**Background**

A maker of servo drives and motors supplies builders of small packaging, labelling and handling machines. They need an AC brushless servo motor with a 58 mm flange that drives an axis directly. A failed motor stops a production line, so life and easy replacement count for more than price. This is a premium product.

**Goals**

- 0.93 kW at 8000 rpm, 4.8 N m peak, and at least 1.2 N m held at standstill.
- Absolute position over 4096 turns, read by EnDat 2.1 at 5 V.
- 145 N across the shaft at mid-key, with 60 N along it, for 10,000 hours at full speed.
- A coupling pushed on with 200 N must not shift the shaft.
- Cable outlets that turn through at least 180 degrees.

**Constraints**

- Volume: 20,000 a year.
- Machine side: NEMA 23 face with a 38.1 mm pilot and four M5 bolts on a 66.68 mm circle. The shaft is 3/8 inch, reaches 20.6 mm from the face, and takes a 3/32 inch key centred 12 mm out.
- Drive side: 640 V DC bus, 3 A lasting and 10 A peak, and a PTC input for winding temperature. The cables end in M23 plugs, one for power and one 17-way for signals.
- Size: at most 170 mm behind the face and 110 mm high, with the plugs pointing toward the shaft end. Mass at most 2.2 kg.
- Environment: 40 °C, dust and splashes to IP54. It is mounted on an aluminium plate 254 mm square and 6.35 mm thick.
- Standard: IEC 60034.
- The maker has machining, presswork, winding and assembly shops, and buys castings, forgings, extrusions, mouldings, sheet work, electronics and standard parts.

**Design reasoning**

**What the ratings ask**

- At 8000 rpm, 930 W / 838 rad/s = 1.11 N m.
- The bearing centres lie 9.8 and 117 mm behind the face. With 145 N at mid-key, the front bearing carries 145 × 129 / 107.2 = 175 N and the rear one 30 N.
- Holding torque sets the heat, and peak torque sets the shaft and key.

**Choosing the layout**

| Choice | Taken | Alternative | Why the alternative loses |
|---|---|---|---|
| Active length | 76 mm, rotor 25 mm | 38 mm | 1.2 N m / (2π × 12.5² × 38 mm³) is 32 kPa of air-gap shear, against 16 kPa. That is too much heat for a closed motor |
| Winding | nine teeth, one coil each | 18 slots, overlapping coils | Each end turn crosses about 19 mm of arc over other phases, instead of a 4.6 mm tooth |
| Magnets | four rings | six arcs in each of four rows | 24 pieces to place and bond |
| Body | flange and stator jacket in one | extruded jacket, separate flange | A joint in the heat path and another error in alignment |
| Fixed bearing | front | rear | Any difference in heat growth between shaft and housing would appear at the coupling |

**Torque from 2.2 A**

The rotor has six poles, so 8000 rpm means 400 Hz. That calls for thin electrical steel: 217 sheets of 0.35 mm. The running gap is 0.5 mm.

Each tooth carries 72 turns of 0.425 mm wire, 0.488 over the enamel. Packed square they take 72 × 0.488² = 17.1 mm² of the 20.2 mm² available, so winding must be tidy.

At 0.63 N m/A, 2.2 A gives about 1.4 N m. I estimate 4.8 N m at 8.8 A, with some lost to saturation. Back EMF is about 38 V per 1000 rpm, so its peak at full speed is 38 × 8 × √2 = 430 V, under the 640 V bus.

The wire runs at 2.2 / 0.142 = 15.5 A/mm², which is high. The winding is therefore potted in epoxy, the stator is shrunk into the housing, and the housing runs unbroken to the mounting face.

**Magnets on a shaft that grows**

Ring magnets hardly grow round their hoop with heat, but steel does. A rigid bond could crack them. The seat is 19.3 mm in a 19.5 mm bore, which leaves 0.1 mm all round for elastic silicone. Peak torque shears it by 4800 / 9.65 / (π × 19.3 × 75.2) = 0.11 MPa. A glass band covers the rings.

The finished rotor is magnetised with a 20 degree skew, one cogging period, so the rings need no clocking. A brass plate at each end gives metal to remove for balance.

**Holding the shaft without play**

The front bearing is a 6002. A bevelled snap ring wedges its outer ring against a shoulder. Retaining compound fills the slightly loose seat, so the balls keep their clearance.

A push on the shaft end moves the shaft's collar away from the bearing, so the journal fit has to resist it. The journal is 15.004 to 15.012 mm for that reason. I estimate 460 N at its loosest.

The rear 608 slides in its seat under a wave spring of 47 N. At 22 mm it passes through the 26 mm stator bore, so the complete rotor goes in from the front.

The worst axial case is a pull: 60 + 47 = 107 N on the front bearing. The equivalent load is about 0.56 × 175 + 1.9 × 107 = 301 N. With a 5.59 kN catalogue rating, basic life is (5590 / 301)³ million turns, or about 13,000 hours.

At peak torque, a round section inside the keyway floor, 8.17 mm across, sees 16 × 4800 / (π × 8.17³) = 45 MPa before stress concentration. The side load adds 19 MPa of bending. A keyway factor of 3 on both gives √(57² + 3 × 135²) = 241 MPa, about half what heat-treated 42CrMo4 endures. The key's side bears 4800 / 4.76 / (11.6 × 1.2) = 72 MPa, which key steel takes.

**Feedback and cables at the rear**

A bought 35 mm optical encoder sits on a 6 mm stub. Its spring tether stops rotation but gives along the axis, so it follows the shaft's growth. Slots in the tether's feet let its zero be set on a pole.

Both M23 receptacles swivel on a pad above the encoder room. Their axes are 27.4 mm apart, so the heads, 26.4 mm over their screw bosses, clear each other side by side.

- Three phase leads of 0.5 mm² pass through one window in the end bell.
- The earth lead ends on the end bell, and the bare joint carries earth to the housing.
- Twelve encoder wires and two thermistor wires use 14 signal pins.
- Three PTC beads in series, one on each phase, switch at 155 °C.

**Pieces at 20,000 a year**

| Piece | Material | Process and what it asks |
|---|---|---|
| Housing, end bell | aluminium A380 | die-cast with slides; draft, and stock on machined faces |
| Rear cover | aluminium A380 | die-cast to size |
| Shaft | 42CrMo4 | turned, milled, ground between centres |
| Laminations | M270-35A | progressive die; packs bonded by varnish on the strip |
| Slot liners, wedges | aramid paper | die-cut, folded hot |
| End insulators | PPS-GF40 | moulded; even walls, draft |
| Balance plates | brass C360 | turned from bar |
| Rating label | PET | die-cut |
| Magnets, bearings, encoder, receptacles, seals, screws | bought | seats and threads to suit them |

Castings are powder coated with their machined faces masked.

**Building it, and opening it again**

1. Bond the stack, fit liners and end insulators, wind, push in the wedges, then join the leads and beads.
2. Heat the housing to 180 °C, lower it over the stator with the notch on its dowel, and pot.
3. Press on the front balance plate, bond the rings, and press on the rear plate. Band, balance and magnetise, then fit the bearings.
4. Insert the rotor and its snap ring, then the end bell.
5. Fit the encoder, receptacles, cover and label.

Four screws open the cover for encoder service, after which the zero must be set again. The potted winding can't be repaired.

**Check against the brief**

- 0.93 kW at 8000 rpm: back EMF leaves 210 V of the bus, but the winding's own voltage drop is still to be worked out; temperature to be tested.
- 4.8 N m peak: to be tested; the estimate only just reaches it at 8.8 A, so the current limit may have to rise toward 10 A.
- 1.2 N m standing: about 1.4 N m by current; temperature to be tested on the stated plate at 40 °C, with one phase at its crest current.
- Drive current: met, 2.2 A and 8.8 A.
- Position, EnDat and PTC input: met by the bought encoder and beads.
- 10,000 hours: met on basic bearing life, about 13,000; grease life to be tested.
- 200 N push: to be tested. The estimate falls to 250 N in a warm, running motor.
- Outlets: met, 208 degrees each, with the neighbour turned aside.
- NEMA 23 face, shaft, key and M23 plugs: met in size. The 5.1 mm holes leave M5 bolts only 0.1 mm of play, so their positions need a closer tolerance than the general one. It isn't in the model yet, so the bolts' fit stays open. Side by side, plugs over 27.4 mm across would touch; the buyer's must be measured.
- Length: met, 154.5 mm over the cover screws. Height: met, 98.1 mm.
- Mass: met, about 1.83 kg by my sum of the pieces. My own aim of 1.66 kg is missed.
- IP54: to be tested. The shaft has no lip seal of its own, only the bearing's seal. If that leaks, one must be added in front of the snap ring.
- IEC 60034: to be tested.
- Volume: the tooling suits it, but winding and potting hours are yet to be summed. Cost: not costed.

Two more points remain open. The magnet bond needs cycling from cold to hot, followed by a torque test. The connector pad stands in line with the upper two mounting bolts, so these are turned with a short key from within the channels. The buyer must say if that makes replacement easy enough; otherwise the pad must be raised and its plinth narrowed.

design.py (build123d, millimetres) builds the pieces and their assembly, and ends with product, the parts list, where each made piece names the folder of its shop programs. Its other words: bodies: what moves as one, the first standing still; joins: how the copies of a body hold; joints: a tree, each at 0 in the pose drawn; after: joints that move first; holds_by: the pair that keeps a setting, or hand, or load; flexible: thin and springy; cables: drawn only; order: each copy with the way it comes from, and how far; show: about six seconds of the product at work; stands: false if it is held, hung or bolted down; mounted: what a wall, door or bench holds; in_place: wound, tied or threaded where it sits; carries: the load of its use; yearly: how many are made in a year; spec: the ratings, loads, sizes and flows of such a product; drives: what moves each axis; tools: tool points with their payload; tolerances: datums, sizes and fits that matter, by piece. Part 1 of 3:

FILE: design.py
"""AC brushless servo motor: 58 mm flange, long stack, 0.93 kW at 8000 rpm, multiturn absolute encoder."""
import functools
import math

from build123d import *


# Pieces on the motor's axis are built along z, with +z toward the shaft end and +y up.
# A name that ends in _AT is a place along that axis, counted from the mounting face.

# Frame
FRAME = 58
LENGTH = 152.4
RIB = 34  # width of the flat on each side, between the corner channels
RIB_DRAFT = 2
RIB_EDGE = 1.5
CAST_STOCK = 0.5  # left on cast faces that are machined
CAST_FILLET = 1
LEAD_IN = 0.5
EDGE_BREAK = 0.3
PITCH = {2: 0.4, 2.5: 0.45, 3: 0.5}  # ISO metric coarse
DRILL_POINT = 140

# Housing; pilot and bolt circle are those of NEMA 23
HOUSING_L = 121
FLANGE_T = 7
FLANGE_CORNER, FLANGE_EDGE = 3.5, 0.8
FLANGE_DRAFT = 1
FACE_STOCK = 0.8
PILOT_D, PILOT_H = 38.1, 1.5
BOLT_CIRCLE, BOLT_HOLE, BOLT_SINK = 66.68, 5.1, 6.2
JACKET_D, JACKET_AT, JACKET_EDGE = 57.2, -24, 4  # the round wall over the stator, which floors the channels
CHANNEL_ROOT = 3
CORE_DRAFT, ROOM_DRAFT = 0.5, 1.5
FRONT_ROOM_D, FRONT_ROOM_AT, FRONT_WALL = 47.8, -29, 4.5
FRONT_BOSS_D, FRONT_BOSS_AT, FRONT_SHOULDER_D = 39, -17, 29
DOWEL_D, DOWEL_PRESS, DOWEL_PLAY, DOWEL_DRILL = 2.5, 0.02, 0.2, 2.3
STATOR_PIN_L, STATOR_PIN_SUNK, STATOR_PIN_AT = 4, 0.1, -89  # clocks the stator, through the top wall under the label
BELL_PIN, BELL_PIN_L, BELL_PIN_IN = (14.2, -26.3), 6, 3.5  # clocks the end bell
DOWEL_HOLE = DOWEL_D - DOWEL_PRESS

# Bearings, sealed, with high-temperature grease: the 6002 (clearance C4) locates the rotor, the 608 (C3) floats
FRONT_BORE, FRONT_D, FRONT_W, FRONT_RACE = 15, 32, 9, 20.4
FRONT_SEAL_D, FRONT_SEAL_T, FRONT_SEAL_CATCH = 28, 0.6, 0.3
FRONT_BEARING_AT = -5.3
FRONT_PRESS, REAR_PRESS = 0.008, 0.005  # k5 at the rear; tighter at the front, where the fit alone takes a push on the shaft end
SEAT_PLAY = 0.02  # the front outer ring is bonded in a G6 seat, which leaves its balls their clearance
FRONT_JOURNAL, FRONT_SEAT = FRONT_BORE + FRONT_PRESS, FRONT_D + SEAT_PLAY
# The bevelled snap ring spreads into its groove until it wedges the outer ring against the shoulder, over -0.06 to +0.18 of width.
SNAP_BORE, SNAP_D, SNAP_T, SNAP_GAP = 30.2, 33.2, 1.2, 5  # gap
SNAP_BEVEL, SNAP_BEVEL_D, SNAP_GROOVE_D, SNAP_RELIEF = 15, 30.8, 34.6, 0.2
REAR_BORE, REAR_D, REAR_W, REAR_RACE = 8, 22, 7, 12.5
REAR_BEARING_AT = -113.5
REAR_JOURNAL = REAR_BORE + REAR_PRESS
TRACK_W, TRACK_DEEP, TRACK_PLAY = 2, 0.4, 0.05  # the row of balls
WAVE_D, WAVE_BORE, WAVE_T, WAVE_H, WAVE_FREE = 21.6, 17, 0.3, 1.6, 2.6  # drawn at its fitted height
CLIP_GROOVE, CLIP_SLOT, CLIP_T = 7.6, 0.9, 0.8  # DIN 471
CLIP_LUG, CLIP_BACK, CLIP_HOLE, CLIP_WIDE, CLIP_GAP = 3.2, 1.5, 1.2, 2.4, 1.8

# Shaft
END_D, END_AT, END_FILLET = 9.52, 20.6, 1.5  # 3/8 inch, less the clearance of a coupling
SHOULDER_AT = 2
KEYWAY_W, KEYWAY_L, KEYWAY_DEEP, KEYWAY_AT = 2.4, 14, 1.35, 12  # ANSI B17.1 keyseat for the 3/32 inch square key of a 3/8 inch hub
KEYWAY_TURN = 220
CENTRE_THREAD, CENTRE_TAP, CENTRE_DRILL, CENTRE_SINK = 3, 7, 9, 4.2  # both ends
COLLAR_D = 17
BALANCE_BORE, PLATE_PRESS, LAND_LEAD = 17.5, 0.035, 1  # each balance plate has a land of its own
LAND_D = BALANCE_BORE + PLATE_PRESS
NECK_D = 11.5
STUB_D, STUB_L, STUB_AT, STUB_PLAY = 6, 7.5, -125.5, 0.02

# Stator: nine teeth, a coil on each, three coils in series to a phase
SHEET = 0.35
TEETH, FIRST_TOOTH = 9, 10
STATOR_SHEETS, STATOR_PACKS, STATOR_AT = 217, 7, -31
STATOR_D, STATOR_BORE, STATOR_SHRINK = 52, 26, 0.09
TOOTH_W, TOOTH_TIP, TOOTH_ROOT = 4.6, 14.1, 22.2  # tip and root from the axis
SLOT_MOUTH, SLOT_CORNER = 2.2, 0.6
NOTCH_TURN, NOTCH_DEEP, NOTCH_CORNER = 80, 1.4, 0.3  # index notch behind the third tooth
LINER_T, LINER_PLAY, LINER_CUFF, LINER_FLAP = 0.25, 0.04, 0.8, 4.35  # the flap's edge from the tooth's middle
WEDGE_NOSE, WEDGE_END = 15.75, 22.8  # the centre of its fold and the ends of its legs, from the axis
INSULATOR_D, INSULATOR_BORE, INSULATOR_T = 48.8, 26.2, 1
BRIDGE_H, FENCE_T, FENCE_W, FENCE_H, LIP_T, LIP_W, LIP_H = 1, 1, 9, 5.2, 0.9, 6.4, 3
COIL_FROM, COIL_TO = 14.6, 21.7  # between two coils the needle leaves a lane as wide as the slot's mouth
POTTING_FRONT_AT, POTTING_STEP_AT, POTTING_REAR_AT, POTTING_RELIEF_D = -24, -112.5, -115.5, 29
SPLICE_D, SPLICE_L, SPLICE_AT, SPLICE_R, SPLICE_PITCH, STAR_TURN = 2.2, 3.2, -114.6, 19.3, 15, 310  # 2.5 clear of each other and of the end bell
SHRINK_WALL, SHRINK_NECK, STAR_CAP_END = 0.3, 2.5, 0.5  # heat-shrink insulation over the splices
SHRINK_D = SPLICE_D + 2 * SHRINK_WALL
THERMISTOR_D, THERMISTOR_L, THERMISTOR_R, THERMISTOR_BED = 2.2, 5, 20, 0.03  # each bead is tied onto an end turn
THERMISTOR_TEETH = (3, 4, 5)  # a coil each of W, V and U
STACK = STATOR_SHEETS * SHEET
STATOR_REAR_AT = STATOR_AT - STACK
TOOTH_PITCH = 360 / TEETH

# Rotor: four radially oriented magnet rings, bonded on the shaft. The finished rotor is magnetised with six poles,
# skewed by one cogging period (20 degrees), so the rings need no clocking.
ROWS, ROW_L, MAGNET_L, CORE_AT = 4, 19, 18.8, -31
ROTOR_D, BAND_T, BAND_LAP = 25, 0.25, 2
MAGNET_BORE, GLUE = 19.5, 0.1  # an elastic bond line: the shaft grows with heat and the rings don't
BALANCE_T = 4
CORE_D = MAGNET_BORE - 2 * GLUE
MAGNET_D = ROTOR_D - 2 * BAND_T
CORE_REAR_AT = CORE_AT - ROWS * ROW_L

# End bell, counted from its joint with the housing
COVER_T = 2.2
BELL_L = LENGTH - HOUSING_L - COVER_T
BELL_D, BELL_EAR, BELL_EAR_EDGE = 58.4, 22.6, 0.8
LUG_T = 2.4
POCKET_L, POCKET_WALL, POCKET_ROOT = 12.5, 23.8, 2
BELL_SCREW_X, BELL_SCREW_Y = 26.6, 14.8  # their axes pass 1.2 outside the round body, for a straight driver
SCREW_D, SCREW_HOLE, SCREW_L, SCREW_TAP, SCREW_DRILL = 2.5, 2.9, 8, 6.5, 8  # M2.5 at both body joints
SPIGOT_L, SPIGOT_BORE, SPIGOT_PLAY = 5, 46.6, 0.02  # g6 in the stator bore's H6
BODY_SEAL_BORE, BODY_SEAL_CORD, BODY_GROOVE_D, BODY_GROOVE_W, BODY_GROOVE_FROM = 49.5, 1.5, 49.6, 2, 1.3
REAR_BOSS_D, FLOOR_T, FLOOR_BORE = 27, 3.5, 17
BELL_ROOM_D, BELL_ROOF, ROOF_BACK = 48.8, 21.5, 2
POST_R, POST_D, POST_H, POST_TAP, POST_DRILL = 21.2, 4.4, 9.5, 5.6, 7  # posts for the tether's feet
EARTH_D, EARTH_R, EARTH_TURN, EARTH_POST_D, EARTH_POST_H = 3, 20.6, -62, 6.5, 1.5
POWER_WINDOW, POWER_WINDOW_L, SENSOR_WINDOW, SENSOR_WINDOW_L, SENSOR_WINDOW_R, WINDOW_W = 49, 14.5, 150, 9.5, 20.2, 4.4
COVER_SEAL_BORE, COVER_SEAL_CORD, COVER_GROOVE_W, COVER_GROOVE_DEEP = 51, 1, 1.5, 0.75
COVER_SCREW_X, COVER_SCREW_Y, COVER_SCREW_L, COVER_HEAD_D, COVER_HEAD_H = 14.3, 26, 6, 5, 2.1
COVER_TAP, COVER_DRILL = 4.6, 5.6
COVER_EDGE, COVER_LIP_D, COVER_LIP_W, COVER_LIP_H = 0.5, 48.4, 1.8, 1.5  # lip
PAD_TOP, PAD_T, PAD_EDGE = 29.6, 4.6, 2.2
PLINTH_W, PLINTH_L, PLINTH_CORNER = 45, 23, 3.5
PORT_AT, PORT_SPAN = -135.7, 27.4
PORT_D, PORT_SEAT_D, PORT_SEAT_DEEP = 14, 20, 1.5  # 20 H11 takes the spigot of an M23 receptacle
PAD_SCREW_D, PAD_SCREW_L, PAD_TAP, PAD_DRILL = 2, 6, 4.4, 5.6
PORT_Z = PORT_AT + HOUSING_L

# M23 receptacles: z up from the pad, x toward the mouth
BASE_W, BASE_T, BASE_CORNER, BASE_HOLES, BASE_HOLE = 25.6, 2.4, 3, 20.3, 2.2
NECK_OUT, NECK_H = 24.4, 9.9
SOCKET_D, STEM_D, STEM_STEP, STEM_LIP_D, STEM_LIP_H, SWIVEL_PLAY = 21, 17, 6, 19.8, 1, 0.1
SLEEVE_T, SLEEVE_WAVES, SLEEVE_SLIT, SLEEVE_GRIP = 0.5, 4, 1, 0.2  # its crests rest in the socket, and its troughs are drawn into the stem that they press on
RECEPTACLE_CORD, BASE_SEAL_BORE, SWIVEL_SEAL_BORE, SWIVEL_SEAL_AT = 1.2, 21, 19, 7.8
SWIVEL_GROOVE_D, SWIVEL_GROOVE_W = 19.1, 1.6
BARREL_H, HEAD_D, HEAD_BACK, HEAD_CORNER, HEAD_EDGE = 26.9, 25, 13.5, 12, 2
SPINE_TOP, SPINE_FOOT, SPINE_H = 11, 16, 3.2
SEAM_H, SEAM_KNEE, SKIRT_H, SEAM_GAP, SEAM_DEEP = 25.8, 2.4, 17, 0.2, 0.5
CAP_FRONT, BRIM_FRONT, COLLAR_FRONT, RING_FRONT, BARREL_COLLAR_D = 21.8, 23.4, 25.1, 26.4, 24.4
CAP_SCREW_X, CAP_SCREW_Y, CAP_BOSS_D, CAP_BOSS_FROM, CAP_BOSS_TO, CAP_SINK_D, CAP_SINK_TO = 9.4, 10.1, 6.2, 17, 39, 4.8, 27.5
CAP_SCREW_L, CAP_SCREW_DEEP = 6, 6.5
ARROW_X, ARROW_R, ARROW_DEEP = 16.5, 2.4, 0.3
FLUTE_R, CAP_FLUTES, SHELL_FLUTES = 0.3, (16, 35), (-30, -38)  # fine grooves along both sides, in degrees above the barrel's axis
BOSS_SLIT_X, BOSS_SLIT_W = 7.9, 1
THREAD_D, THREAD_PITCH, THREAD_DEEP, THREAD_FLAT = 23, 1, 0.5, 11  # M23 x 1 coupling thread, drawn as rings
INSERT_D, INSERT_BACK = 17.6, 14
SIGNAL_MOUTH, SIGNAL_NOSE_D, SIGNAL_BORE, SIGNAL_FLOOR, SIGNAL_THREAD = 38.9, 22.6, 20.5, 29.8, (31, 6)
SIGNAL_FACE, SIGNAL_PIN_D, SIGNAL_TIP, SIGNAL_KEY_W, SIGNAL_KEY_H = 30.6, 1, 37.3, 2, 0.5
POWER_MOUTH, POWER_NOSE_D, POWER_BORE, POWER_FLOOR, POWER_THREAD = 41.3, 21.3, 20.2, 27, (28, 6)
POWER_FACE, POWER_PIN_D, POWER_TIP, POWER_CUP_BORE = 28.5, 2, 40.3, 18.6
POWER_KEY_W, POWER_KEY_H, ISLAND_FACE, ISLAND_CLEAR = 4.4, 0.6, 36, 5.4
PIN_RING, INNER_PIN_RING, CRIMP_WALL, CRIMP_L = 6.1, 3, 0.4, 7  # crimp barrels
POWER_SHROUD = 6  # the power contacts lie this deep in their chambers, for the creepage path at 630 V
SWIVEL_IN, SWIVEL_OUT = 14, 194  # a receptacle alone turns 330 degrees; here each head ends against its neighbour, even with that turned aside
PAD_W = PORT_SPAN + BASE_W

# Encoder, counted from its front face
ENCODER_D, ENCODER_WALL, ENCODER_BLOCK, ENCODER_L = 35, 1, 7, 21
HUB_D, HUB_L, HUB_WEB, HUB_END_PLAY = 10, 14.5, 2, 0.5
DISC_D, DISC_T, DISC_DEEP = 28, 0.8, 8
BOARD_DEEP, BOARD_T, BOARD_BORE = 11, 1.2, 11
HEADER_R, HEADER_TURN, HEADER_L, HEADER_W, HEADER_H, HEADER_WALL, HEADER_PITCH = 13.2, 135, 10, 4.6, 4, 0.6, 1.27
PLUG_H, PLUG_GRIP = 4.5, 0.04
# The tether is a spring ring that stands off the encoder's face, with four legs folded back: two on the encoder, two with feet on the end bell.
# The ring gives along the axis (6 N/mm, 250 MPa at 0.5, room for 1 each way), each pair of legs gives across it, and all are stiff against turning.
TETHER_T, TETHER_BORE, TETHER_D, TETHER_ARM, TETHER_BEND, TETHER_STANDOFF = 0.2, 26, 33, 8, 0.5, 1.2
TETHER_LEG_R, TETHER_REACH, TETHER_SWING, TETHER_PAD_FROM, TETHER_PAD_TO = 18.1, 23.4, 5, 8, 11
ENCODER_AT = -127
POST_AT = -HOUSING_L - FLOOR_T - POST_H
LUG_RING_D, LUG_RING_T, LUG_REACH, LUG_BARREL_D, LUG_BARREL_L = 5.5, 0.8, 9.7, 3.4, 4.8  # ring terminal R1.25-3

# Wiring; the harness wires are twisted pairs, drawn as single runs
SLEEVED_WIRE, PHASE_LEAD, SIGNAL_LEAD = 0.8, 1.4, 0.7  # over the insulation; every jumper and tail runs in a PTFE sleeve 0.5 x 0.8, 260 C, 3 kV
JUMPER_RADII, OUTER_TAIL_R, JUMPER_AT = (16.7, 15.6, 17.8), 20.6, -113.2  # tails keep outside the jumpers, so no two phases cross
COIL_END_TURN, RAMP_TURN = 2, 12
SENSOR_LINK_R, SENSOR_LEADS, SENSOR_SPREAD = 22, 0.9, 2.5
HARNESS_LOOP_AT, HARNESS_LOOP_OUT = -147.9, 7
EARTH_WAY_R, EARTH_WAY_AT, EARTH_WAY_TURNS = 23.2, -138.5, (-21, 0, 16)
EARTH_RISE_R, EARTH_RISE_TURN, EARTH_RISE_BEHIND = 22, 35, 2.4

# Rating label
LABEL_L, LABEL_W, LABEL_T, LABEL_CORNER, LABEL_AT = 54, 27, 0.1, 2, -66.5

UP = (Align.CENTER, Align.CENTER, Align.MIN)
DOWN = (Align.CENTER, Align.CENTER, Align.MAX)


def slope(degrees):
    return math.tan(math.radians(degrees))


def polar(radius, degrees):
    return radius * math.cos(math.radians(degrees)), radius * math.sin(math.radians(degrees))


def four(x, y):
    return [(x, y), (-x, y), (-x, -y), (x, -y)]


def turned(*corners):
    """Revolves an outline of (diameter, z) corners about z."""
    with BuildSketch(Plane.XZ) as outline:
        Polygon(*[(d / 2, z) for d, z in corners], align=None)
    with BuildPart() as body:
        revolve(outline.sketch, Axis.Z)
    return body.part


def ring(bore, outside, height):
    with BuildPart() as body:
        Cylinder(outside / 2, height, align=UP)
        Hole(bore / 2)
    return body.part


def tapped(d, thread, depth):
    """A blind tapped hole from z = 0 down: the thread, the rest of the tap drill, and its point."""
    core = d - PITCH[d]
    return turned((0, 0), (d, 0), (d, -thread), (core, -thread), (core, -depth), (0, -depth - core / 2 / slope(DRILL_POINT / 2)))


def drilled(d, depth):
    """A blind hole from z = 0 down, with the drill's point."""
    return turned((0, 0), (d, 0), (d, -depth), (0, -depth - d / 2 / slope(DRILL_POINT / 2)))


def snap_face(d):
    """Where the snap ring's bevel, and the groove's wall that it bears on, lie at a diameter."""
    return FRONT_BEARING_AT + SNAP_T - (d - SNAP_BEVEL_D) / 2 * slope(SNAP_BEVEL)


def circles_at(body, z):
    return body.edges().filter_by(GeomType.CIRCLE).filter_by(lambda e: abs(e.arc_center.Z - z) < 0.01)


BOLTS = [polar(BOLT_CIRCLE / 2, 45 + 90 * k) for k in range(4)]
BELL_SCREWS = four(BELL_SCREW_X, BELL_SCREW_Y)
COVER_SCREWS = four(COVER_SCREW_X, COVER_SCREW_Y)
TETHER_POSTS = [(POST_R, 0), (-POST_R, 0)]
EARTH_POST = polar(EARTH_R, EARTH_TURN)
STATOR_PIN = Location((0, FRAME / 2, STATOR_PIN_AT), (-90, 0, 0))
PORTS = [-PORT_SPAN / 2, PORT_SPAN / 2]  # feedback, power
PAD_SCREWS = [(port + x, PORT_Z + z) for port in PORTS for x, z in four(BASE_HOLES / 2, BASE_HOLES / 2)]
SIGNAL_PLACES = [polar(PIN_RING, 270 + k * 360 / 11) for k in range(11)] + [polar(INNER_PIN_RING, 162 + 72 * k) for k in range(5)] + [(0, 0)]
SIGNAL_PINS = SIGNAL_PLACES[1:11] + SIGNAL_PLACES[12:16]  # 14 of the 17 places are fitted
POWER_PINS = [polar(PIN_RING, a) for a in (-60, 0, 60)] + [(0, 0)]  # U, V, W and earth
BRAKE_PLACES = [polar(PIN_RING, a) for a in (126, 162, 198, 234)]  # empty without a brake


# Housing, end bell and cover

def rib_bar(width, edge):
    """Two opposite flats of the body, along y, with drafted flanks and rounded edges."""
    half, foot = FRAME / 2, width / 2 + FRAME / 2 * slope(RIB_DRAFT)
    with BuildSketch() as bar:
        Polygon((foot, 0), (width / 2, half), (-width / 2, half), (-foot, 0), (-width / 2, -half), (width / 2, -half), align=None)
        fillet(bar.vertices().filter_by(lambda v: abs(v.Y) > 1), edge)
    return bar.sketch


@functools.cache
def housing_casting():
    half, rear = FRAME / 2, -HOUSING_L - CAST_STOCK
    with BuildPart() as casting:
        with BuildSketch(Plane.XZ):  # flange; its back is drafted toward both sides
            Polygon((-half, FACE_STOCK), (-half, -FLANGE_T), (0, -FLANGE_T - half * slope(FLANGE_DRAFT)), (half, -FLANGE_T), (half, FACE_STOCK), align=None)
        extrude(amount=half, both=True)
        fillet(casting.edges().filter_by(Axis.Z).filter_by(lambda e: abs(e.center().X) > 1), FLANGE_CORNER)
        fillet(casting.edges().filter_by(lambda e: e.bounding_box().max.Z < 1 - FLANGE_T and e.center().X and math.hypot(e.center().X, e.center().Y) > half - 1), FLANGE_EDGE)
        with BuildSketch() as cross:  # four flats with a channel at each corner for the mounting bolts
            with PolarLocations(0, 2, angular_range=180):
                add(rib_bar(RIB, RIB_EDGE))
            fillet(cross.vertices().filter_by(lambda v: abs(abs(v.X) - abs(v.Y)) < 0.01), CHANNEL_ROOT)
        extrude(amount=rear)
        with BuildPart() as jacket:
            with Locations((0, 0, JACKET_AT)):
                Cylinder(JACKET_D / 2, JACKET_AT - rear, align=DOWN)
            fillet(jacket.edges().sort_by(Axis.Z)[-1], JACKET_EDGE)
        creases = [e for e in casting.edges() if abs(math.hypot(e.center().X, e.center().Y) - JACKET_D / 2) < 0.01 and e.geom_type == GeomType.LINE and abs(abs(e.center().X) - abs(e.center().Y)) > 1]
        fillet(creases, CAST_FILLET)
        add(turned((0, 0), (PILOT_D + 2 * CAST_STOCK, 0), (PILOT_D + 2 * CAST_STOCK, PILOT_H + CAST_STOCK), (0, PILOT_H + CAST_STOCK)))
        add(housing_room(), mode=Mode.SUBTRACT)
    return casting.part


def housing_room():
    """The cored inside: stator bore, room for the front end turns, and the bearing boss."""
    rear, front, seat = -HOUSING_L - CAST_STOCK, PILOT_H + CAST_STOCK, FRONT_BEARING_AT - FRONT_W
    mouth = STATOR_D - 2 * EDGE_BREAK
    room = turned((0, rear), (mouth, rear),
                  (mouth - 2 * (FRONT_ROOM_AT - rear) * slope(CORE_DRAFT), FRONT_ROOM_AT), (FRONT_ROOM_D, FRONT_ROOM_AT),
                  (FRONT_ROOM_D + 2 * (FRONT_ROOM_AT + FRONT_WALL) * slope(ROOM_DRAFT), -FRONT_WALL),
                  (FRONT_BOSS_D - 2 * (FRONT_BOSS_AT + FRONT_WALL) * slope(ROOM_DRAFT), -FRONT_WALL), (FRONT_BOSS_D, FRONT_BOSS_AT),
                  (FRONT_SHOULDER_D - 3 * CAST_STOCK, FRONT_BOSS_AT), (FRONT_SHOULDER_D - 2 * CAST_STOCK, seat + CAST_STOCK),
                  (FRONT_D - 3 * CAST_STOCK, seat + CAST_STOCK), (FRONT_D - CAST_STOCK, front), (0, front))
    return room.fillet(CAST_FILLET, circles_at(room, -FRONT_WALL))


def make_housing():
    seat, groove = FRONT_BEARING_AT - FRONT_W, FRONT_BEARING_AT - SNAP_RELIEF
    with BuildPart() as housing:
        add(housing_casting())
        # mounting face, pilot, bearing seat and ring groove
        add(turned((2 * FRAME, 0), (PILOT_D, 0), (PILOT_D, PILOT_H - EDGE_BREAK), (PILOT_D - 2 * EDGE_BREAK, PILOT_H),
                   (FRONT_SEAT + 2 * EDGE_BREAK, PILOT_H), (FRONT_SEAT, PILOT_H - EDGE_BREAK), (FRONT_SEAT, snap_face(FRONT_SEAT)), (SNAP_GROOVE_D, snap_face(SNAP_GROOVE_D)),
                   (SNAP_GROOVE_D, groove), (FRONT_SEAT, groove), (FRONT_SEAT, seat), (FRONT_SHOULDER_D, seat),
                   (FRONT_SHOULDER_D, FRONT_BOSS_AT - 1), (0, FRONT_BOSS_AT - 1), (0, 2 * PILOT_H), (2 * FRAME, 2 * PILOT_H)), mode=Mode.SUBTRACT)
        # rear face and stator bore, with a lead-in for the O-ring
        add(turned((2 * FRAME, -HOUSING_L), (STATOR_D + 2 * LEAD_IN, -HOUSING_L), (STATOR_D, -HOUSING_L + 2 * LEAD_IN), (STATOR_D, STATOR_AT),
                   (0, STATOR_AT), (0, -HOUSING_L - 1), (2 * FRAME, -HOUSING_L - 1)), mode=Mode.SUBTRACT)
        with Locations(*BOLTS):
            CounterSinkHole(BOLT_HOLE / 2, BOLT_SINK / 2, FLANGE_T + 1, 90)
        with Locations(*[Location((x, y, -HOUSING_L), (180, 0, 0)) for x, y in BELL_SCREWS]):
            add(tapped(SCREW_D, SCREW_TAP, SCREW_DRILL), mode=Mode.SUBTRACT)
        # reamed holes for the two dowels
        with Locations(Location((*BELL_PIN, -HOUSING_L), (180, 0, 0))):
            add(drilled(DOWEL_DRILL, BELL_PIN_IN + 1), mode=Mode.SUBTRACT)
            Cylinder(DOWEL_HOLE / 2, BELL_PIN_IN, align=DOWN, mode=Mode.SUBTRACT)
        with Locations(STATOR_PIN):
            Hole(DOWEL_HOLE / 2, STATOR_PIN_L)
    return housing.part


def bell_outline(ear, ear_edge):
    """The round end bell between its four flats; ear is the width of the two side flats."""
    with BuildSketch() as outline:
        Circle(BELL_D / 2)
        Rectangle(FRAME, FRAME, mode=Mode.INTERSECT)
        add(rib_bar(RIB, RIB_EDGE))
        add(rib_bar(ear, ear_edge), rotation=90)
    return outline.sketch


def tether_post():
    """A drafted rib on the floor that runs into the wall, with a rounded root."""
    with BuildPart() as post:
        with BuildSketch(Plane.XY.offset(-FLOOR_T)):
            SlotCenterPoint((POST_R + POST_D, 0), (POST_R, 0), POST_D + 2 * POST_H * slope(ROOM_DRAFT))
        extrude(amount=-POST_H, taper=ROOM_DRAFT)
        Cylinder(FRAME, FLOOR_T, align=DOWN)
        fillet(post.faces().filter_by(Plane.XY).filter_by(lambda f: abs(f.center().Z + FLOOR_T) < 0.01)[0].inner_wires()[0].edges(), CAST_FILLET - 0.2)
    return post.part


def bell_room():
    """The cored encoder room, with a flat roof under the pad and posts on its floor."""
    rear = -BELL_L - CAST_STOCK
    with BuildPart() as room:
        with BuildSketch(Plane.XY.offset(rear)):
            Circle(BELL_ROOM_D / 2)
        extrude(amount=-FLOOR_T - rear, taper=ROOM_DRAFT)
        with BuildSketch(Plane.YZ):
            Polygon((BELL_ROOF, -BELL_L + ROOF_BACK), (FRAME, -BELL_L + ROOF_BACK), (FRAME, 0), (BELL_ROOF - (BELL_L - ROOF_BACK) * slope(ROOM_DRAFT), 0), align=None)
        extrude(amount=FRAME, both=True, mode=Mode.SUBTRACT)
        with BuildSketch(Plane.XY.offset(-FLOOR_T)):
            with Locations(Rot(0, 0, EARTH_TURN)):
                SlotCenterPoint((EARTH_R + EARTH_POST_D / 2, 0), (EARTH_R, 0), EARTH_POST_D)
        extrude(amount=-EARTH_POST_H, mode=Mode.SUBTRACT)
        fillet(room.faces().filter_by(Plane.XY).sort_by(Axis.Z)[-1].edges(), CAST_FILLET)
        with PolarLocations(0, len(TETHER_POSTS)):
            add(tether_post(), mode=Mode.SUBTRACT)
    return room.part


def pad_plane(height):
    """A plane of the connector pad: x across, y toward the rear, z up."""
    return Plane((0, height, PORT_Z), x_dir=(1, 0, 0), z_dir=(0, 1, 0))


def port_cores():
    """The two cored wire passages from the pad down into the encoder room."""
    with BuildPart() as cores:
        with BuildSketch(pad_plane(PAD_TOP + CAST_STOCK)):
            with Locations(*[(x, 0) for x in PORTS]):
                Circle(PORT_D / 2)
        extrude(amount=-PAD_TOP + BELL_EAR / 2 - 1, taper=ROOM_DRAFT)
    return cores.part


@functools.cache
def bell_casting():
    rear, boss = -BELL_L - CAST_STOCK, REAR_BEARING_AT + HOUSING_L
    seat = boss - REAR_W - WAVE_H
    with BuildPart() as casting:
        extrude(bell_outline(BELL_EAR, BELL_EAR_EDGE), amount=rear)
        with BuildPart(mode=Mode.SUBTRACT) as pockets:  # room for the screws that hold it to the housing
            with BuildSketch() as pocket:
                Polygon((POCKET_WALL, BELL_EAR / 2 + (FRAME / 2 - POCKET_WALL) * slope(RIB_DRAFT)), (FRAME, BELL_EAR / 2 - FRAME / 2 * slope(RIB_DRAFT)), (FRAME, RIB / 2 + 2), (POCKET_WALL, RIB / 2 + 2), align=None)
                fillet(pocket.vertices().sort_by_distance((0, 0))[0], POCKET_ROOT)
                mirror(about=Plane.XZ)
                mirror(about=Plane.YZ)
            extrude(amount=-LUG_T - POCKET_L)
            fillet(pockets.edges().group_by(Axis.Z)[0], CAST_FILLET)
        with BuildSketch(Plane.XY.offset(CAST_STOCK)):
            add(bell_outline(RIB, RIB_EDGE))
        extrude(amount=-CAST_STOCK - LUG_T)
        with BuildPart() as pad:
            with BuildSketch(pad_plane(PAD_TOP + CAST_STOCK)):
                RectangleRounded(PAD_W, BASE_W, BASE_CORNER)
            extrude(amount=-PAD_T - CAST_STOCK)
            fillet(pad.edges().group_by(Axis.Y)[0], PAD_EDGE)
        with BuildSketch(pad_plane(PAD_TOP - PAD_T)):
            RectangleRounded(PLINTH_W, PLINTH_L, PLINTH_CORNER)
        extrude(amount=BELL_EAR / 2 + 2 - PAD_TOP + PAD_T)
        # spigot and bearing boss
        nose = turned((0, 0), (STATOR_D + 3 * CAST_STOCK, 0), (STATOR_D + CAST_STOCK, SPIGOT_L + CAST_STOCK), (SPIGOT_BORE, SPIGOT_L + CAST_STOCK),
                      (SPIGOT_BORE - CAST_STOCK, CAST_STOCK), (REAR_BOSS_D + CAST_STOCK, CAST_STOCK), (REAR_BOSS_D, boss + CAST_STOCK), (0, boss + CAST_STOCK))
        add(nose.fillet(CAST_FILLET, circles_at(nose, CAST_STOCK)))
        add(turned((0, boss + CAST_STOCK), (REAR_D - CAST_STOCK, boss + CAST_STOCK), (REAR_D - 3 * CAST_STOCK, seat + CAST_STOCK),
                   (FLOOR_BORE - 2 * CAST_STOCK, seat + CAST_STOCK), (FLOOR_BORE - 3 * CAST_STOCK, -FLOOR_T), (0, -FLOOR_T)), mode=Mode.SUBTRACT)
        with BuildSketch(Plane.XY.offset(CAST_STOCK + CAST_FILLET)):  # windows for the phase leads and the thermistor pair
            for radius, turn, length in ((polar(SPLICE_R, SPLICE_PITCH)[0], POWER_WINDOW, POWER_WINDOW_L), (SENSOR_WINDOW_R, SENSOR_WINDOW, SENSOR_WINDOW_L)):
                with Locations(polar(radius, turn)):
                    SlotOverall(length, WINDOW_W, rotation=turn + 90)
        extrude(amount=-CAST_STOCK - CAST_FILLET - FLOOR_T, taper=2 * ROOM_DRAFT, mode=Mode.SUBTRACT)
        add(bell_room(), mode=Mode.SUBTRACT)
        add(port_cores(), mode=Mode.SUBTRACT)
    return casting.part


def make_end_bell():
    boss, spigot = REAR_BEARING_AT + HOUSING_L, STATOR_D - SPIGOT_PLAY
    seat, groove_to = boss - REAR_W - WAVE_H, BODY_GROOVE_FROM + BODY_GROOVE_W
    with BuildPart() as bell:
        add(bell_casting())
        # joint face, spigot and O-ring groove
        add(turned((2 * FRAME, 0), (spigot, 0), (spigot, BODY_GROOVE_FROM), (BODY_GROOVE_D, BODY_GROOVE_FROM), (BODY_GROOVE_D, groove_to), (spigot, groove_to),
                   (spigot, SPIGOT_L - LEAD_IN), (spigot - 2 * LEAD_IN, SPIGOT_L), (SPIGOT_BORE - 1, SPIGOT_L), (SPIGOT_BORE - 1, boss), (2 * FRAME, boss)), mode=Mode.SUBTRACT)
        # bearing seat, with a floor for the wave spring
        add(turned((0, boss + 1), (REAR_BOSS_D + 1, boss + 1), (REAR_BOSS_D + 1, boss), (REAR_D + 2 * LEAD_IN, boss), (REAR_D, boss - LEAD_IN), (REAR_D, seat),
                   (FLOOR_BORE, seat), (FLOOR_BORE, -FLOOR_T - 1), (0, -FLOOR_T - 1)), mode=Mode.SUBTRACT)
        with Locations(*BELL_SCREWS):
            Hole(SCREW_HOLE / 2, LUG_T + 0.5)
        with Locations(BELL_PIN):
            add(drilled(DOWEL_D + DOWEL_PLAY, BELL_PIN_IN), mode=Mode.SUBTRACT)
        with Locations(*[Location((x, y, -FLOOR_T - POST_H), (180, 0, 0)) for x, y in TETHER_POSTS]):
            add(tapped(SCREW_D, POST_TAP, POST_DRILL), mode=Mode.SUBTRACT)
        with Locations(EARTH_POST):
            Hole(EARTH_D / 2, FLOOR_T + EARTH_POST_H + 1)
        # rear face with the cover's O-ring groove and screws
        split(bisect_by=Plane.XY.offset(-BELL_L), keep=Keep.TOP)
        with BuildSketch(Plane.XY.offset(-BELL_L)):
            Circle((COVER_SEAL_BORE + COVER_SEAL_CORD + COVER_GROOVE_W) / 2)
            Circle((COVER_SEAL_BORE + COVER_SEAL_CORD - COVER_GROOVE_W) / 2, mode=Mode.SUBTRACT)
        extrude(amount=COVER_GROOVE_DEEP, mode=Mode.SUBTRACT)
        with Locations(*[Location((x, y, -BELL_L), (180, 0, 0)) for x, y in COVER_SCREWS]):
            add(tapped(SCREW_D, COVER_TAP, COVER_DRILL), mode=Mode.SUBTRACT)
        # connector pad; the outer screw holes run through its overhang
        split(bisect_by=pad_plane(PAD_TOP), keep=Keep.BOTTOM)
        with Locations(*[Location((x, PAD_TOP, PORT_Z), (-90, 0, 0)) for x in PORTS]):
            Cylinder(PORT_SEAT_D / 2, PORT_SEAT_DEEP, align=DOWN, mode=Mode.SUBTRACT)
        for x, z in PAD_SCREWS:
            with Locations(Location((x, PAD_TOP, z), (-90, 0, 0))):
                add(tapped(PAD_SCREW_D, PAD_T if abs(x) > RIB / 2 else PAD_TAP, PAD_DRILL), mode=Mode.SUBTRACT)
    return bell.part


def make_rear_cover():
    with BuildPart() as cover:
        extrude(bell_outline(BELL_EAR, BELL_EAR_EDGE), amount=-COVER_T)
        fillet(cover.edges().group_by(Axis.Z)[0], COVER_EDGE)
        lip_bore = COVER_LIP_D - 2 * COVER_LIP_W  # pilot lip
        add(turned((COVER_LIP_D, 0), (COVER_LIP_D - LEAD_IN, COVER_LIP_H), (lip_bore + LEAD_IN, COVER_LIP_H), (lip_bore, 0)))
        with Locations(*COVER_SCREWS):
            Hole(SCREW_HOLE / 2)
    return cover.part


def make_rating_label():
    with BuildPart() as label:
        with BuildSketch():
            RectangleRounded(LABEL_L, LABEL_W, LABEL_CORNER)
        extrude(amount=LABEL_T)
    return label.part


# Rotor

def shaft_outline():
    """(diameter, z) from the drive end to the encoder stub."""
    collar, front_land, rear_land = FRONT_BEARING_AT - FRONT_W, CORE_AT + BALANCE_T, CORE_REAR_AT - BALANCE_T
    groove, stub, tail = REAR_BEARING_AT - REAR_W, STUB_D - STUB_PLAY, STUB_AT - STUB_L
    c, e = LEAD_IN, EDGE_BREAK
    return [(END_D - 2 * c, END_AT), (END_D, END_AT - c), (END_D, SHOULDER_AT),
            (FRONT_JOURNAL - 2 * e, SHOULDER_AT), (FRONT_JOURNAL, SHOULDER_AT - e), (FRONT_JOURNAL, collar), (COLLAR_D, collar),
            (COLLAR_D, front_land + LAND_LEAD), (LAND_D, front_land), (LAND_D, CORE_AT), (CORE_D - 2 * e, CORE_AT), (CORE_D, CORE_AT - e),
            (CORE_D, CORE_REAR_AT + e), (CORE_D - 2 * e, CORE_REAR_AT), (LAND_D, CORE_REAR_AT), (LAND_D, rear_land), (COLLAR_D, rear_land - LAND_LEAD),
            (NECK_D, rear_land - LAND_LEAD), (NECK_D, REAR_BEARING_AT),
            (REAR_JOURNAL, REAR_BEARING_AT), (REAR_JOURNAL, groove), (CLIP_GROOVE, groove), (CLIP_GROOVE, groove - CLIP_SLOT), (REAR_JOURNAL, groove - CLIP_SLOT),
            (REAR_JOURNAL, STUB_AT + e), (REAR_JOURNAL - 2 * e, STUB_AT), (stub, STUB_AT), (stub, tail + e), (stub - 2 * e, tail)]


def make_shaft():
    tail = STUB_AT - STUB_L
    with BuildPart() as shaft:
        add(turned((0, END_AT), *shaft_outline(), (0, tail)))
        fillet(circles_at(shaft, SHOULDER_AT).sort_by(SortBy.RADIUS)[0], END_FILLET)
        with Locations((0, 0, END_AT), Location((0, 0, tail), (180, 0, 0))):  # tapped centre holes with a 60 degree seat for grinding
            add(tapped(CENTRE_THREAD, CENTRE_TAP, CENTRE_DRILL), mode=Mode.SUBTRACT)
            Cone(0, CENTRE_SINK / 2, CENTRE_SINK / 2 / slope(30), align=DOWN, mode=Mode.SUBTRACT)
        with BuildSketch(Plane.YZ.offset(END_D / 2)):
            with Locations((0, KEYWAY_AT)):
                SlotOverall(KEYWAY_L, KEYWAY_W, rotation=90)
        extrude(amount=-KEYWAY_DEEP, mode=Mode.SUBTRACT)
    return shaft.part


def make_magnet():
    with BuildPart() as magnet:
        Cylinder(MAGNET_D / 2, MAGNET_L)
        Hole(MAGNET_BORE / 2)
        chamfer(magnet.edges().filter_by(GeomType.CIRCLE), EDGE_BREAK)
    return magnet.part


def make_balance_plate():
    with BuildPart() as plate:
        Cylinder(MAGNET_D / 2, BALANCE_T, align=UP)
        Hole(BALANCE_BORE / 2)
        chamfer(plate.edges().filter_by(GeomType.CIRCLE), EDGE_BREAK)
    return plate.part


def make_rotor_band():
    return ring(MAGNET_D, ROTOR_D, ROWS * ROW_L + 2 * BAND_LAP)


# Stator; a tooth lies along +x

def slot_corners(inset=0.0):
    """A slot's five corners, from under the tip of the tooth on +x, round the yoke, to the next tooth."""
    side, root = TOOTH_W / 2 + inset, TOOTH_ROOT - inset
    half = [Vector(TOOTH_TIP + inset, side), Vector(root, side)]
    return [*half, Vector(root, root * slope(TOOTH_PITCH / 2)), *[across_slot(p) for p in reversed(half)]]


def across_slot(point):
    return Vector(point.X, -point.Y).rotate(Axis.Z, TOOTH_PITCH)


def lane_edge(u):
    """How far from the tooth's middle the needle's lane begins, at u along the tooth."""
    turn = math.radians(TOOTH_PITCH / 2)
    return (u * math.sin(turn) - SLOT_MOUTH / 2) / math.cos(turn)


def mouth_corners():
    """The slot's mouth, from the bore to under the tooth's tip."""
    return [Vector(u, lane_edge(u)) for u in (STATOR_BORE / 2 - 2, TOOTH_TIP)]


def slot_outline():
    mouth = mouth_corners()
    with BuildSketch() as slot:
        Polygon(*mouth, *slot_corners(), *[across_slot(p) for p in reversed(mouth)], align=None)
        fillet([slot.vertices().sort_by_distance(p)[0] for p in slot_corners()], SLOT_CORNER)
    return slot.sketch


def toothed_ring(outside, bore):
    with BuildSketch() as sheet:
        Circle(outside / 2)
        Circle(bore / 2, mode=Mode.SUBTRACT)
        with PolarLocations(0, TEETH):
            add(slot_outline(), mode=Mode.SUBTRACT)
    return sheet.sketch


def make_stator_lamination():
    with BuildPart() as sheet:
        extrude(toothed_ring(STATOR_D + STATOR_SHRINK, STATOR_BORE), amount=SHEET)
        with BuildSketch():
            with PolarLocations(STATOR_D / 2, 1, NOTCH_TURN):
                RectangleRounded(2 * NOTCH_DEEP, DOWEL_D + DOWEL_PLAY, NOTCH_CORNER)
        extrude(amount=SHEET, mode=Mode.SUBTRACT)
    return sheet.part


def liner_face(inset):
    """One face of the liner, from the edge of one flap round the slot to the edge of the other."""
    edge = Vector(TOOTH_TIP + inset, LINER_FLAP)
    return [edge, *slot_corners(inset), across_slot(edge)]


def make_slot_liner():
    """It lines the slot and folds back under both tooth tips, past their edges and past the coils."""
    back, face = LINER_PLAY, LINER_PLAY + LINER_T
    with BuildPart() as liner:
        with BuildSketch() as section:
            Polygon(*liner_face(back), *reversed(liner_face(face)), align=None)
            for inset in (back, face):
                fillet([section.vertices().sort_by_distance(p)[0] for p in slot_corners(inset)], SLOT_CORNER - inset)
        extrude(amount=STACK / 2 + LINER_CUFF, both=True)
    return liner.part


def make_slot_wedge():
    """A hairpin of aramid paper in the needle's lane, along +x: its fold shuts the mouth behind the liner's flaps, and its legs part the two phases."""
    with BuildPart() as wedge:
        with BuildSketch():
            SlotCenterPoint((WEDGE_END, 0), (WEDGE_NOSE, 0), SLOT_MOUTH)
            SlotCenterPoint((WEDGE_END, 0), (WEDGE_NOSE, 0), SLOT_MOUTH - 2 * LINER_T, mode=Mode.SUBTRACT)
            Rectangle(2 * WEDGE_END, 2 * SLOT_MOUTH, mode=Mode.INTERSECT)
        extrude(amount=STACK / 2 + LINER_CUFF, both=True)
    return wedge.part


@functools.cache
def make_end_insulator():
    with BuildPart() as post:  # on each tooth: a rounded bridge between an inner lip and an outer fence
        with BuildSketch(Plane.YZ.offset(TOOTH_TIP - 0.4)) as bridge:
            with Locations((0, INSULATOR_T)):
                Rectangle(TOOTH_W, BRIDGE_H, align=(Align.CENTER, Align.MIN))
            fillet(bridge.vertices().group_by(Axis.Y)[-1], BRIDGE_H - 0.1)
        extrude(amount=TOOTH_ROOT - TOOTH_TIP + 0.8)
        for at, thick, wide, high in ((TOOTH_TIP - LIP_T, LIP_T, LIP_W, LIP_H), (TOOTH_ROOT, FENCE_T, FENCE_W, FENCE_H)):
            with BuildSketch(Plane.XY.offset(INSULATOR_T)):
                with Locations((at, 0)):
                    Rectangle(thick, wide, align=(Align.MIN, Align.CENTER))
            extrude(amount=high, taper=CORE_DRAFT + 0.1)
    with BuildPart() as insulator:
        extrude(toothed_ring(INSULATOR_D, INSULATOR_BORE), amount=INSULATOR_T)
        with PolarLocations(0, TEETH):
            add(post.part)
        with BuildSketch():  # each bridge is cored from below to an even wall
            with PolarLocations((TOOTH_TIP + TOOTH_ROOT) / 2, TEETH):
                SlotOverall(TOOTH_ROOT - TOOTH_TIP - INSULATOR_T, TOOTH_W - 2 * INSULATOR_T)
        extrude(amount=BRIDGE_H, taper=2 * ROOM_DRAFT, mode=Mode.SUBTRACT)
    return insulator.part


def coil_build(u):
    """How thick the turns lie at u along the tooth."""
    return lane_edge(u) - TOOTH_W / 2 - LINER_PLAY - LINER_T


def end_turn_at(u):
    """Where the rear end turn's surface lies at u along the tooth."""
    return STATOR_REAR_AT - INSULATOR_T - BRIDGE_H - coil_build(u)


def coil_body(hollow):
    """The turns round one tooth, which build up thicker toward the yoke."""
    wide, long, bend = TOOTH_W + 2 * (LINER_PLAY + LINER_T), STACK + 2 * (INSULATOR_T + BRIDGE_H), BRIDGE_H + 0.15
    with BuildPart() as coil:
        for at in (COIL_FROM, COIL_TO):
            build = coil_build(at)
            with BuildSketch(Plane.YZ.offset(at)):
                RectangleRounded(wide + 2 * build, long + 2 * build, bend + build)
        loft(ruled=True)
        if hollow:
            with BuildSketch(Plane.YZ):
                RectangleRounded(wide, long, bend)
            extrude(amount=TOOTH_ROOT, mode=Mode.SUBTRACT)
    return coil.part


def make_coil():
    return coil_body(hollow=True)


def make_splice():
    return ring(SPLICE_D / 2, SPLICE_D, SPLICE_L)


def make_splice_sleeve():
    """Shrunk over a splice and down onto its lead."""
    neck, end = PHASE_LEAD + 2 * SHRINK_WALL, -SPLICE_L - SHRINK_NECK
    return turned((SPLICE_D, 0), (SHRINK_D, 0), (SHRINK_D, -SPLICE_L), (neck, -SPLICE_L - 3 * SHRINK_WALL), (neck, end),
                  (PHASE_LEAD, end), (PHASE_LEAD, -SPLICE_L - 2 * SHRINK_WALL), (SPLICE_D, -SPLICE_L))


def make_star_cap():
    with BuildPart() as cap:
        Cylinder(SHRINK_D / 2, SPLICE_L + STAR_CAP_END, align=DOWN)
        fillet(cap.edges().sort_by(Axis.Z)[0], STAR_CAP_END)
        Hole(SPLICE_D / 2, SPLICE_L)
    return cap.part


def make_thermistor():
    with BuildPart() as bead:
        Cylinder(THERMISTOR_D / 2, THERMISTOR_L)
        fillet(bead.edges().filter_by(GeomType.CIRCLE), EDGE_BREAK)
    return bead.part


STATOR_MIDDLE_AT = STATOR_AT - STACK / 2
TOOTH_TURNS = [FIRST_TOOTH + k * TOOTH_PITCH for k in range(TEETH)]
SPLICE_TURNS = [POWER_WINDOW + k * SPLICE_PITCH for k in (-1, 0, 1)] + [STAR_TURN]  # W, V, U, star point
SPLICES = [polar(SPLICE_R, turn) for turn in SPLICE_TURNS]
THERMISTOR_AT = end_turn_at(THERMISTOR_R) - (THERMISTOR_D / 2 - THERMISTOR_BED) / math.cos(math.radians(TOOTH_PITCH / 2))
THERMISTOR_PLACES = [Rot(0, 0, TOOTH_TURNS[tooth]) * Location((THERMISTOR_R, 0, THERMISTOR_AT), (-90, 0, 0)) for tooth in THERMISTOR_TEETH]
INSULATOR_PLACES = [Location((0, 0, STATOR_AT), (0, 0, FIRST_TOOTH)), Location((0, 0, STATOR_REAR_AT), (0, 0, FIRST_TOOTH)) * Rot(180, 0, 0)]

def make_potting():
    front, rear = STATOR_AT + INSULATOR_T, STATOR_REAR_AT - INSULATOR_T
    nose = FRONT_ROOM_D + 2 * (FRONT_ROOM_AT - POTTING_FRONT_AT) * slope(ROOM_DRAFT)
    mouth = mouth_corners()
    with BuildSketch() as fill:  # in each slot, the wedge's hollow and the mouth; the fine gaps that it also fills are left out
        with Locations(Rot(0, 0, TOOTH_PITCH / 2)):
            SlotCenterPoint((WEDGE_END, 0), (WEDGE_NOSE, 0), SLOT_MOUTH - 2 * LINER_T)
        Polygon(*liner_face(LINER_PLAY + LINER_T), align=None, mode=Mode.INTERSECT)
        Polygon(*mouth, *[across_slot(p) for p in reversed(mouth)], align=None)
        Circle(STATOR_BORE / 2, mode=Mode.SUBTRACT)
    with BuildPart() as potting:
        add(turned((STATOR_BORE, front), (FRONT_ROOM_D, front), (FRONT_ROOM_D, FRONT_ROOM_AT), (nose, POTTING_FRONT_AT), (STATOR_BORE, POTTING_FRONT_AT)))
        add(turned((STATOR_BORE, rear), (STATOR_D, rear), (STATOR_D, POTTING_REAR_AT), (POTTING_RELIEF_D, POTTING_REAR_AT), (POTTING_RELIEF_D, POTTING_STEP_AT), (STATOR_BORE, POTTING_STEP_AT)))
        with BuildSketch(Plane.XY.offset(front)):
            with PolarLocations(0, TEETH, FIRST_TOOTH):
                add(fill.sketch)
        extrude(amount=rear - front)
        with Locations(*[Location((0, 0, STATOR_MIDDLE_AT), (0, 0, turn)) for turn in TOOTH_TURNS]):
            add(coil_body(hollow=False), mode=Mode.SUBTRACT)
        with Locations(*INSULATOR_PLACES):
            add(make_end_insulator(), mode=Mode.SUBTRACT)
        with Locations(*[(x, y, SPLICE_AT) for x, y in SPLICES]):
            Cylinder(SHRINK_D / 2, SPLICE_L, align=DOWN, mode=Mode.SUBTRACT)
        with Locations(*THERMISTOR_PLACES):
            add(make_thermistor(), mode=Mode.SUBTRACT)
    return potting.part


# Bearings, rings, seals and screws

def ball_track(race, width, play):
    half, floor = TRACK_W / 2 - play, race - 2 * TRACK_DEEP
    return [(race, width / 2 - half), (floor, width / 2 - half), (floor, width / 2 + half), (race, width / 2 + half)]


def make_inner_ring(bore, race, width):
    c = EDGE_BREAK
    return turned((bore + 2 * c, 0), (race, 0), *ball_track(race, width, 0), (race, width), (bore + 2 * c, width), (bore, width - c), (bore, c))


def make_outer_ring(race, outside, width, seal=0):
    """With its balls and cage; seal is the diameter of a recess for the seal on the front."""
    c, race = EDGE_BREAK, race + 2 * TRACK_PLAY
    rim, floor = seal + 2 * FRONT_SEAL_CATCH, width - c - FRONT_SEAL_T
    top = [(seal, width), (seal, width - c), (rim, width - c), (rim, floor), (race, floor)] if seal else [(race, width)]
    return turned((race, 0), (outside - 2 * c, 0), (outside, c), (outside, width - c), (outside - 2 * c, width), *top, *reversed(ball_track(race, width, TRACK_PLAY)))


def make_bearing_seal():
    return ring(FRONT_RACE + 2 * TRACK_PLAY, FRONT_SEAL_D + 2 * FRONT_SEAL_CATCH, FRONT_SEAL_T)


def make_snap_ring():
    with BuildPart() as snap:
        add(turned((SNAP_BORE, 0), (SNAP_D, 0), (SNAP_D, snap_face(SNAP_D) - FRONT_BEARING_AT), (SNAP_BEVEL_D, SNAP_T), (SNAP_BORE, SNAP_T)))
        with Locations((-SNAP_D / 2, 0)):
            Box(SNAP_GAP, SNAP_GAP, 3 * SNAP_T, mode=Mode.SUBTRACT)
    return snap.part


def make_circlip():
    inner, across = CLIP_GROOVE / 2, (CLIP_GAP + CLIP_WIDE) / 2
    with BuildPart() as clip:
        with BuildSketch() as flat:
            with Locations((0, 0.2 * CLIP_BACK)):
                Circle(inner + 0.8 * CLIP_BACK)
            with Locations((-across, -0.6 * inner), (across, -0.6 * inner)):
                Rectangle(CLIP_WIDE, inner + CLIP_LUG, align=(Align.CENTER, Align.MAX))
            Circle(inner + CLIP_LUG, mode=Mode.INTERSECT)
            Circle(inner, mode=Mode.SUBTRACT)
            Rectangle(CLIP_GAP, inner + 2 * CLIP_LUG, align=(Align.CENTER, Align.MAX), mode=Mode.SUBTRACT)
            fillet(flat.vertices(), 0.15 * CLIP_BACK)
            down = math.sqrt((inner + CLIP_LUG - CLIP_HOLE) ** 2 - across**2)
            with Locations((-across, -down), (across, -down)):
                Circle(CLIP_HOLE / 2, mode=Mode.SUBTRACT)
        extrude(amount=CLIP_T)
    return clip.part


def make_wave_spring():
    wave = (WAVE_H - WAVE_T) / 2
    rims = [Edge.make_spline([(*polar(d / 2, a), wave + polar(wave, 3 * a)[0]) for a in range(0, 360, 10)], periodic=True) for d in (WAVE_BORE, WAVE_D)]
    with BuildPart() as spring:
        extrude(Face.make_surface_from_curves(*rims), amount=WAVE_T, dir=(0, 0, 1))
    return spring.part


def make_o_ring(bore, cord):
    with BuildPart() as seal:
        Torus((bore + cord) / 2, cord / 2)
    return seal.part


def make_screw(d, length, head, key):
    """head: (diameter, z) corners from the shank to the top; key: across the flats of the socket."""
    top, tip = head[-1][1], 0.12 * d
    with BuildPart() as screw:
        add(turned((0, -length), (d - 2 * tip, -length), (d, tip - length), (d, head[0][1]), *[c for c in head if c[0] > d], (0, top)))
        with BuildSketch(Plane.XY.offset(top)):
            RegularPolygon(key / 2, 6, major_radius=False)
        extrude(amount=-0.55 * (top - head[0][1]), mode=Mode.SUBTRACT)
    return screw.part


def make_cap_screw(d, length):
    across, key = {2: (3.8, 1.5), 2.5: (4.5, 2), 3: (5.5, 2.5)}[d]  # ISO 4762
    return make_screw(d, length, [(across, 0), (across, 0.9 * d), (across - 0.2 * d, d)], key)


def make_button_screw():
    return make_screw(SCREW_D, SCREW_L, [(4.7, 0), (4.7, 0.25), (4.2, 0.7), (3.4, 1.15), (2.6, 1.4)], 1.5)  # ISO 7380


def make_pan_screw():
    tip = 0.12 * SCREW_D
    with BuildPart() as screw:  # ISO 7045
        add(turned((0, -COVER_SCREW_L), (SCREW_D - 2 * tip, -COVER_SCREW_L), (SCREW_D, tip - COVER_SCREW_L), (SCREW_D, 0), (COVER_HEAD_D, 0), (COVER_HEAD_D, COVER_HEAD_H), (0, COVER_HEAD_H)))
        fillet(circles_at(screw, COVER_HEAD_H), COVER_HEAD_H / 2)
        with BuildSketch(Plane.XY.offset(COVER_HEAD_H)):
            with PolarLocations(0, 2, angular_range=180):
                Rectangle(SCREW_D, SCREW_D / 4)
        extrude(amount=-0.55 * COVER_HEAD_H, mode=Mode.SUBTRACT)
    return screw.part


def make_dowel(length):
    with BuildPart() as pin:  # ISO 2338
        Cylinder(DOWEL_D / 2, length, align=UP)
        chamfer(pin.edges().filter_by(GeomType.CIRCLE), DOWEL_D / 10)
    return pin.part


def make_earth_terminal():
    with BuildPart() as terminal:
        with BuildSketch():
            Circle(LUG_RING_D / 2)
            Rectangle(LUG_REACH - LUG_BARREL_L + 1, LUG_BARREL_D - 1, align=(Align.MIN, Align.CENTER))
            Circle(EARTH_D / 2 + 0.1, mode=Mode.SUBTRACT)
        extrude(amount=LUG_RING_T)
        with BuildSketch(Plane.YZ.offset(LUG_REACH)):
            with Locations((0, LUG_BARREL_D / 2)):
                Circle(LUG_BARREL_D / 2)
                Circle(LUG_BARREL_D / 2 - LUG_RING_T, mode=Mode.SUBTRACT)
        extrude(amount=-LUG_BARREL_L)
    return terminal.part


# Encoder; its header lies on +x

HUB_FRONT = STUB_AT - ENCODER_AT
HUB_SEAT = HUB_FRONT - STUB_L - HUB_END_PLAY - HUB_WEB  # where the hub screw bears
BOARD_BACK = -BOARD_DEEP - BOARD_T


def make_encoder_body():
    bore, inside = HUB_D + 0.06, ENCODER_D - 2 * ENCODER_WALL
    with BuildPart() as body:
        add(turned((bore, 0), (ENCODER_D, 0), (ENCODER_D, BOARD_BACK), (inside, BOARD_BACK), (inside, -BOARD_DEEP),
                   (inside - 2, -BOARD_DEEP), (inside - 2, -ENCODER_BLOCK), (bore, -ENCODER_BLOCK)))
        with BuildSketch(Plane.XY.offset(-TETHER_PAD_FROM)):  # two pads that the tether's legs are riveted to
            Rectangle(TETHER_ARM, 2 * TETHER_LEG_R, rotation=-HEADER_TURN)
            Circle(inside / 2, mode=Mode.SUBTRACT)
        extrude(amount=TETHER_PAD_FROM - TETHER_PAD_TO)
    return body.part


def make_encoder_hub():
    web, back, hole = HUB_SEAT + HUB_WEB, HUB_FRONT - HUB_L, CENTRE_THREAD + 0.2
    return turned((STUB_D, HUB_FRONT - EDGE_BREAK), (STUB_D + 2 * EDGE_BREAK, HUB_FRONT), (HUB_D, HUB_FRONT), (HUB_D, -ENCODER_BLOCK - 0.1), (HUB_D + 4, -ENCODER_BLOCK - 0.1), (HUB_D + 4, -DISC_DEEP), (HUB_D, -DISC_DEEP),
                  (HUB_D, back), (STUB_D, back), (STUB_D, HUB_SEAT), (hole, HUB_SEAT), (hole, web), (STUB_D, web))


def make_code_disc():
    return ring(HUB_D, DISC_D, DISC_T)


def make_encoder_board():
    with BuildPart() as board:
        add(ring(BOARD_BORE, ENCODER_D - 2 * ENCODER_WALL, BOARD_T))
        with PolarLocations(10.5, 3, 90, 270):  # scanning, interface and turn-counter chips
            Box(5, 6, 1, align=DOWN)
    return board.part


def make_encoder_header():
    with BuildPart() as header:
        Box(HEADER_W, HEADER_L, HEADER_H, align=DOWN)
        with Locations((0, 0, -HEADER_WALL)):
            Box(HEADER_W - 2 * HEADER_WALL, HEADER_L - 2 * HEADER_WALL, HEADER_H, align=DOWN, mode=Mode.SUBTRACT)
            with Locations((-HEADER_W / 2, 0)):  # polarising slot
                Box(4 * HEADER_WALL, 2, HEADER_H, align=DOWN, mode=Mode.SUBTRACT)
    return header.part


def make_harness_plug():
    with BuildPart() as plug:
        Box(HEADER_W - 2 * HEADER_WALL, HEADER_L - 2 * HEADER_WALL + PLUG_GRIP, PLUG_H, align=DOWN)
        with Locations((HEADER_WALL - HEADER_W / 2, 0)):  # polarising key
            Box(2 * HEADER_WALL, 1.8, PLUG_H, align=DOWN)
    return plug.part


def make_encoder_cap():
    inside, hole = ENCODER_D - 2 * ENCODER_WALL, STUB_D + 1
    with BuildPart() as cap:
        add(turned((ENCODER_D, BOARD_BACK), (ENCODER_D, 1 - ENCODER_L), (ENCODER_D - 2, -ENCODER_L), (hole, -ENCODER_L),
                   (hole, BOARD_BACK - 2), (inside, BOARD_BACK - 2), (inside, BOARD_BACK)))
        with Locations((HEADER_R - HEADER_W / 2 - 1, 0)):
            Box(ENCODER_D, HEADER_L + 2, 3 * ENCODER_L, align=(Align.MIN, Align.CENTER, Align.CENTER), mode=Mode.SUBTRACT)
    return cap.part


def tether_leg(*corners):
    """A strip that leaves the ring along +x and is folded at the (x, z) corners of its middle line."""
    with BuildPart() as leg:
        with BuildSketch(Plane.XZ):
            with BuildLine():
                FilletPolyline(((TETHER_BORE + TETHER_D) / 4, corners[0][1]), *corners, radius=TETHER_BEND)
                offset(amount=TETHER_T / 2, kind=Kind.INTERSECTION)
            make_face()
        extrude(amount=TETHER_ARM / 2, both=True)
    return leg.part
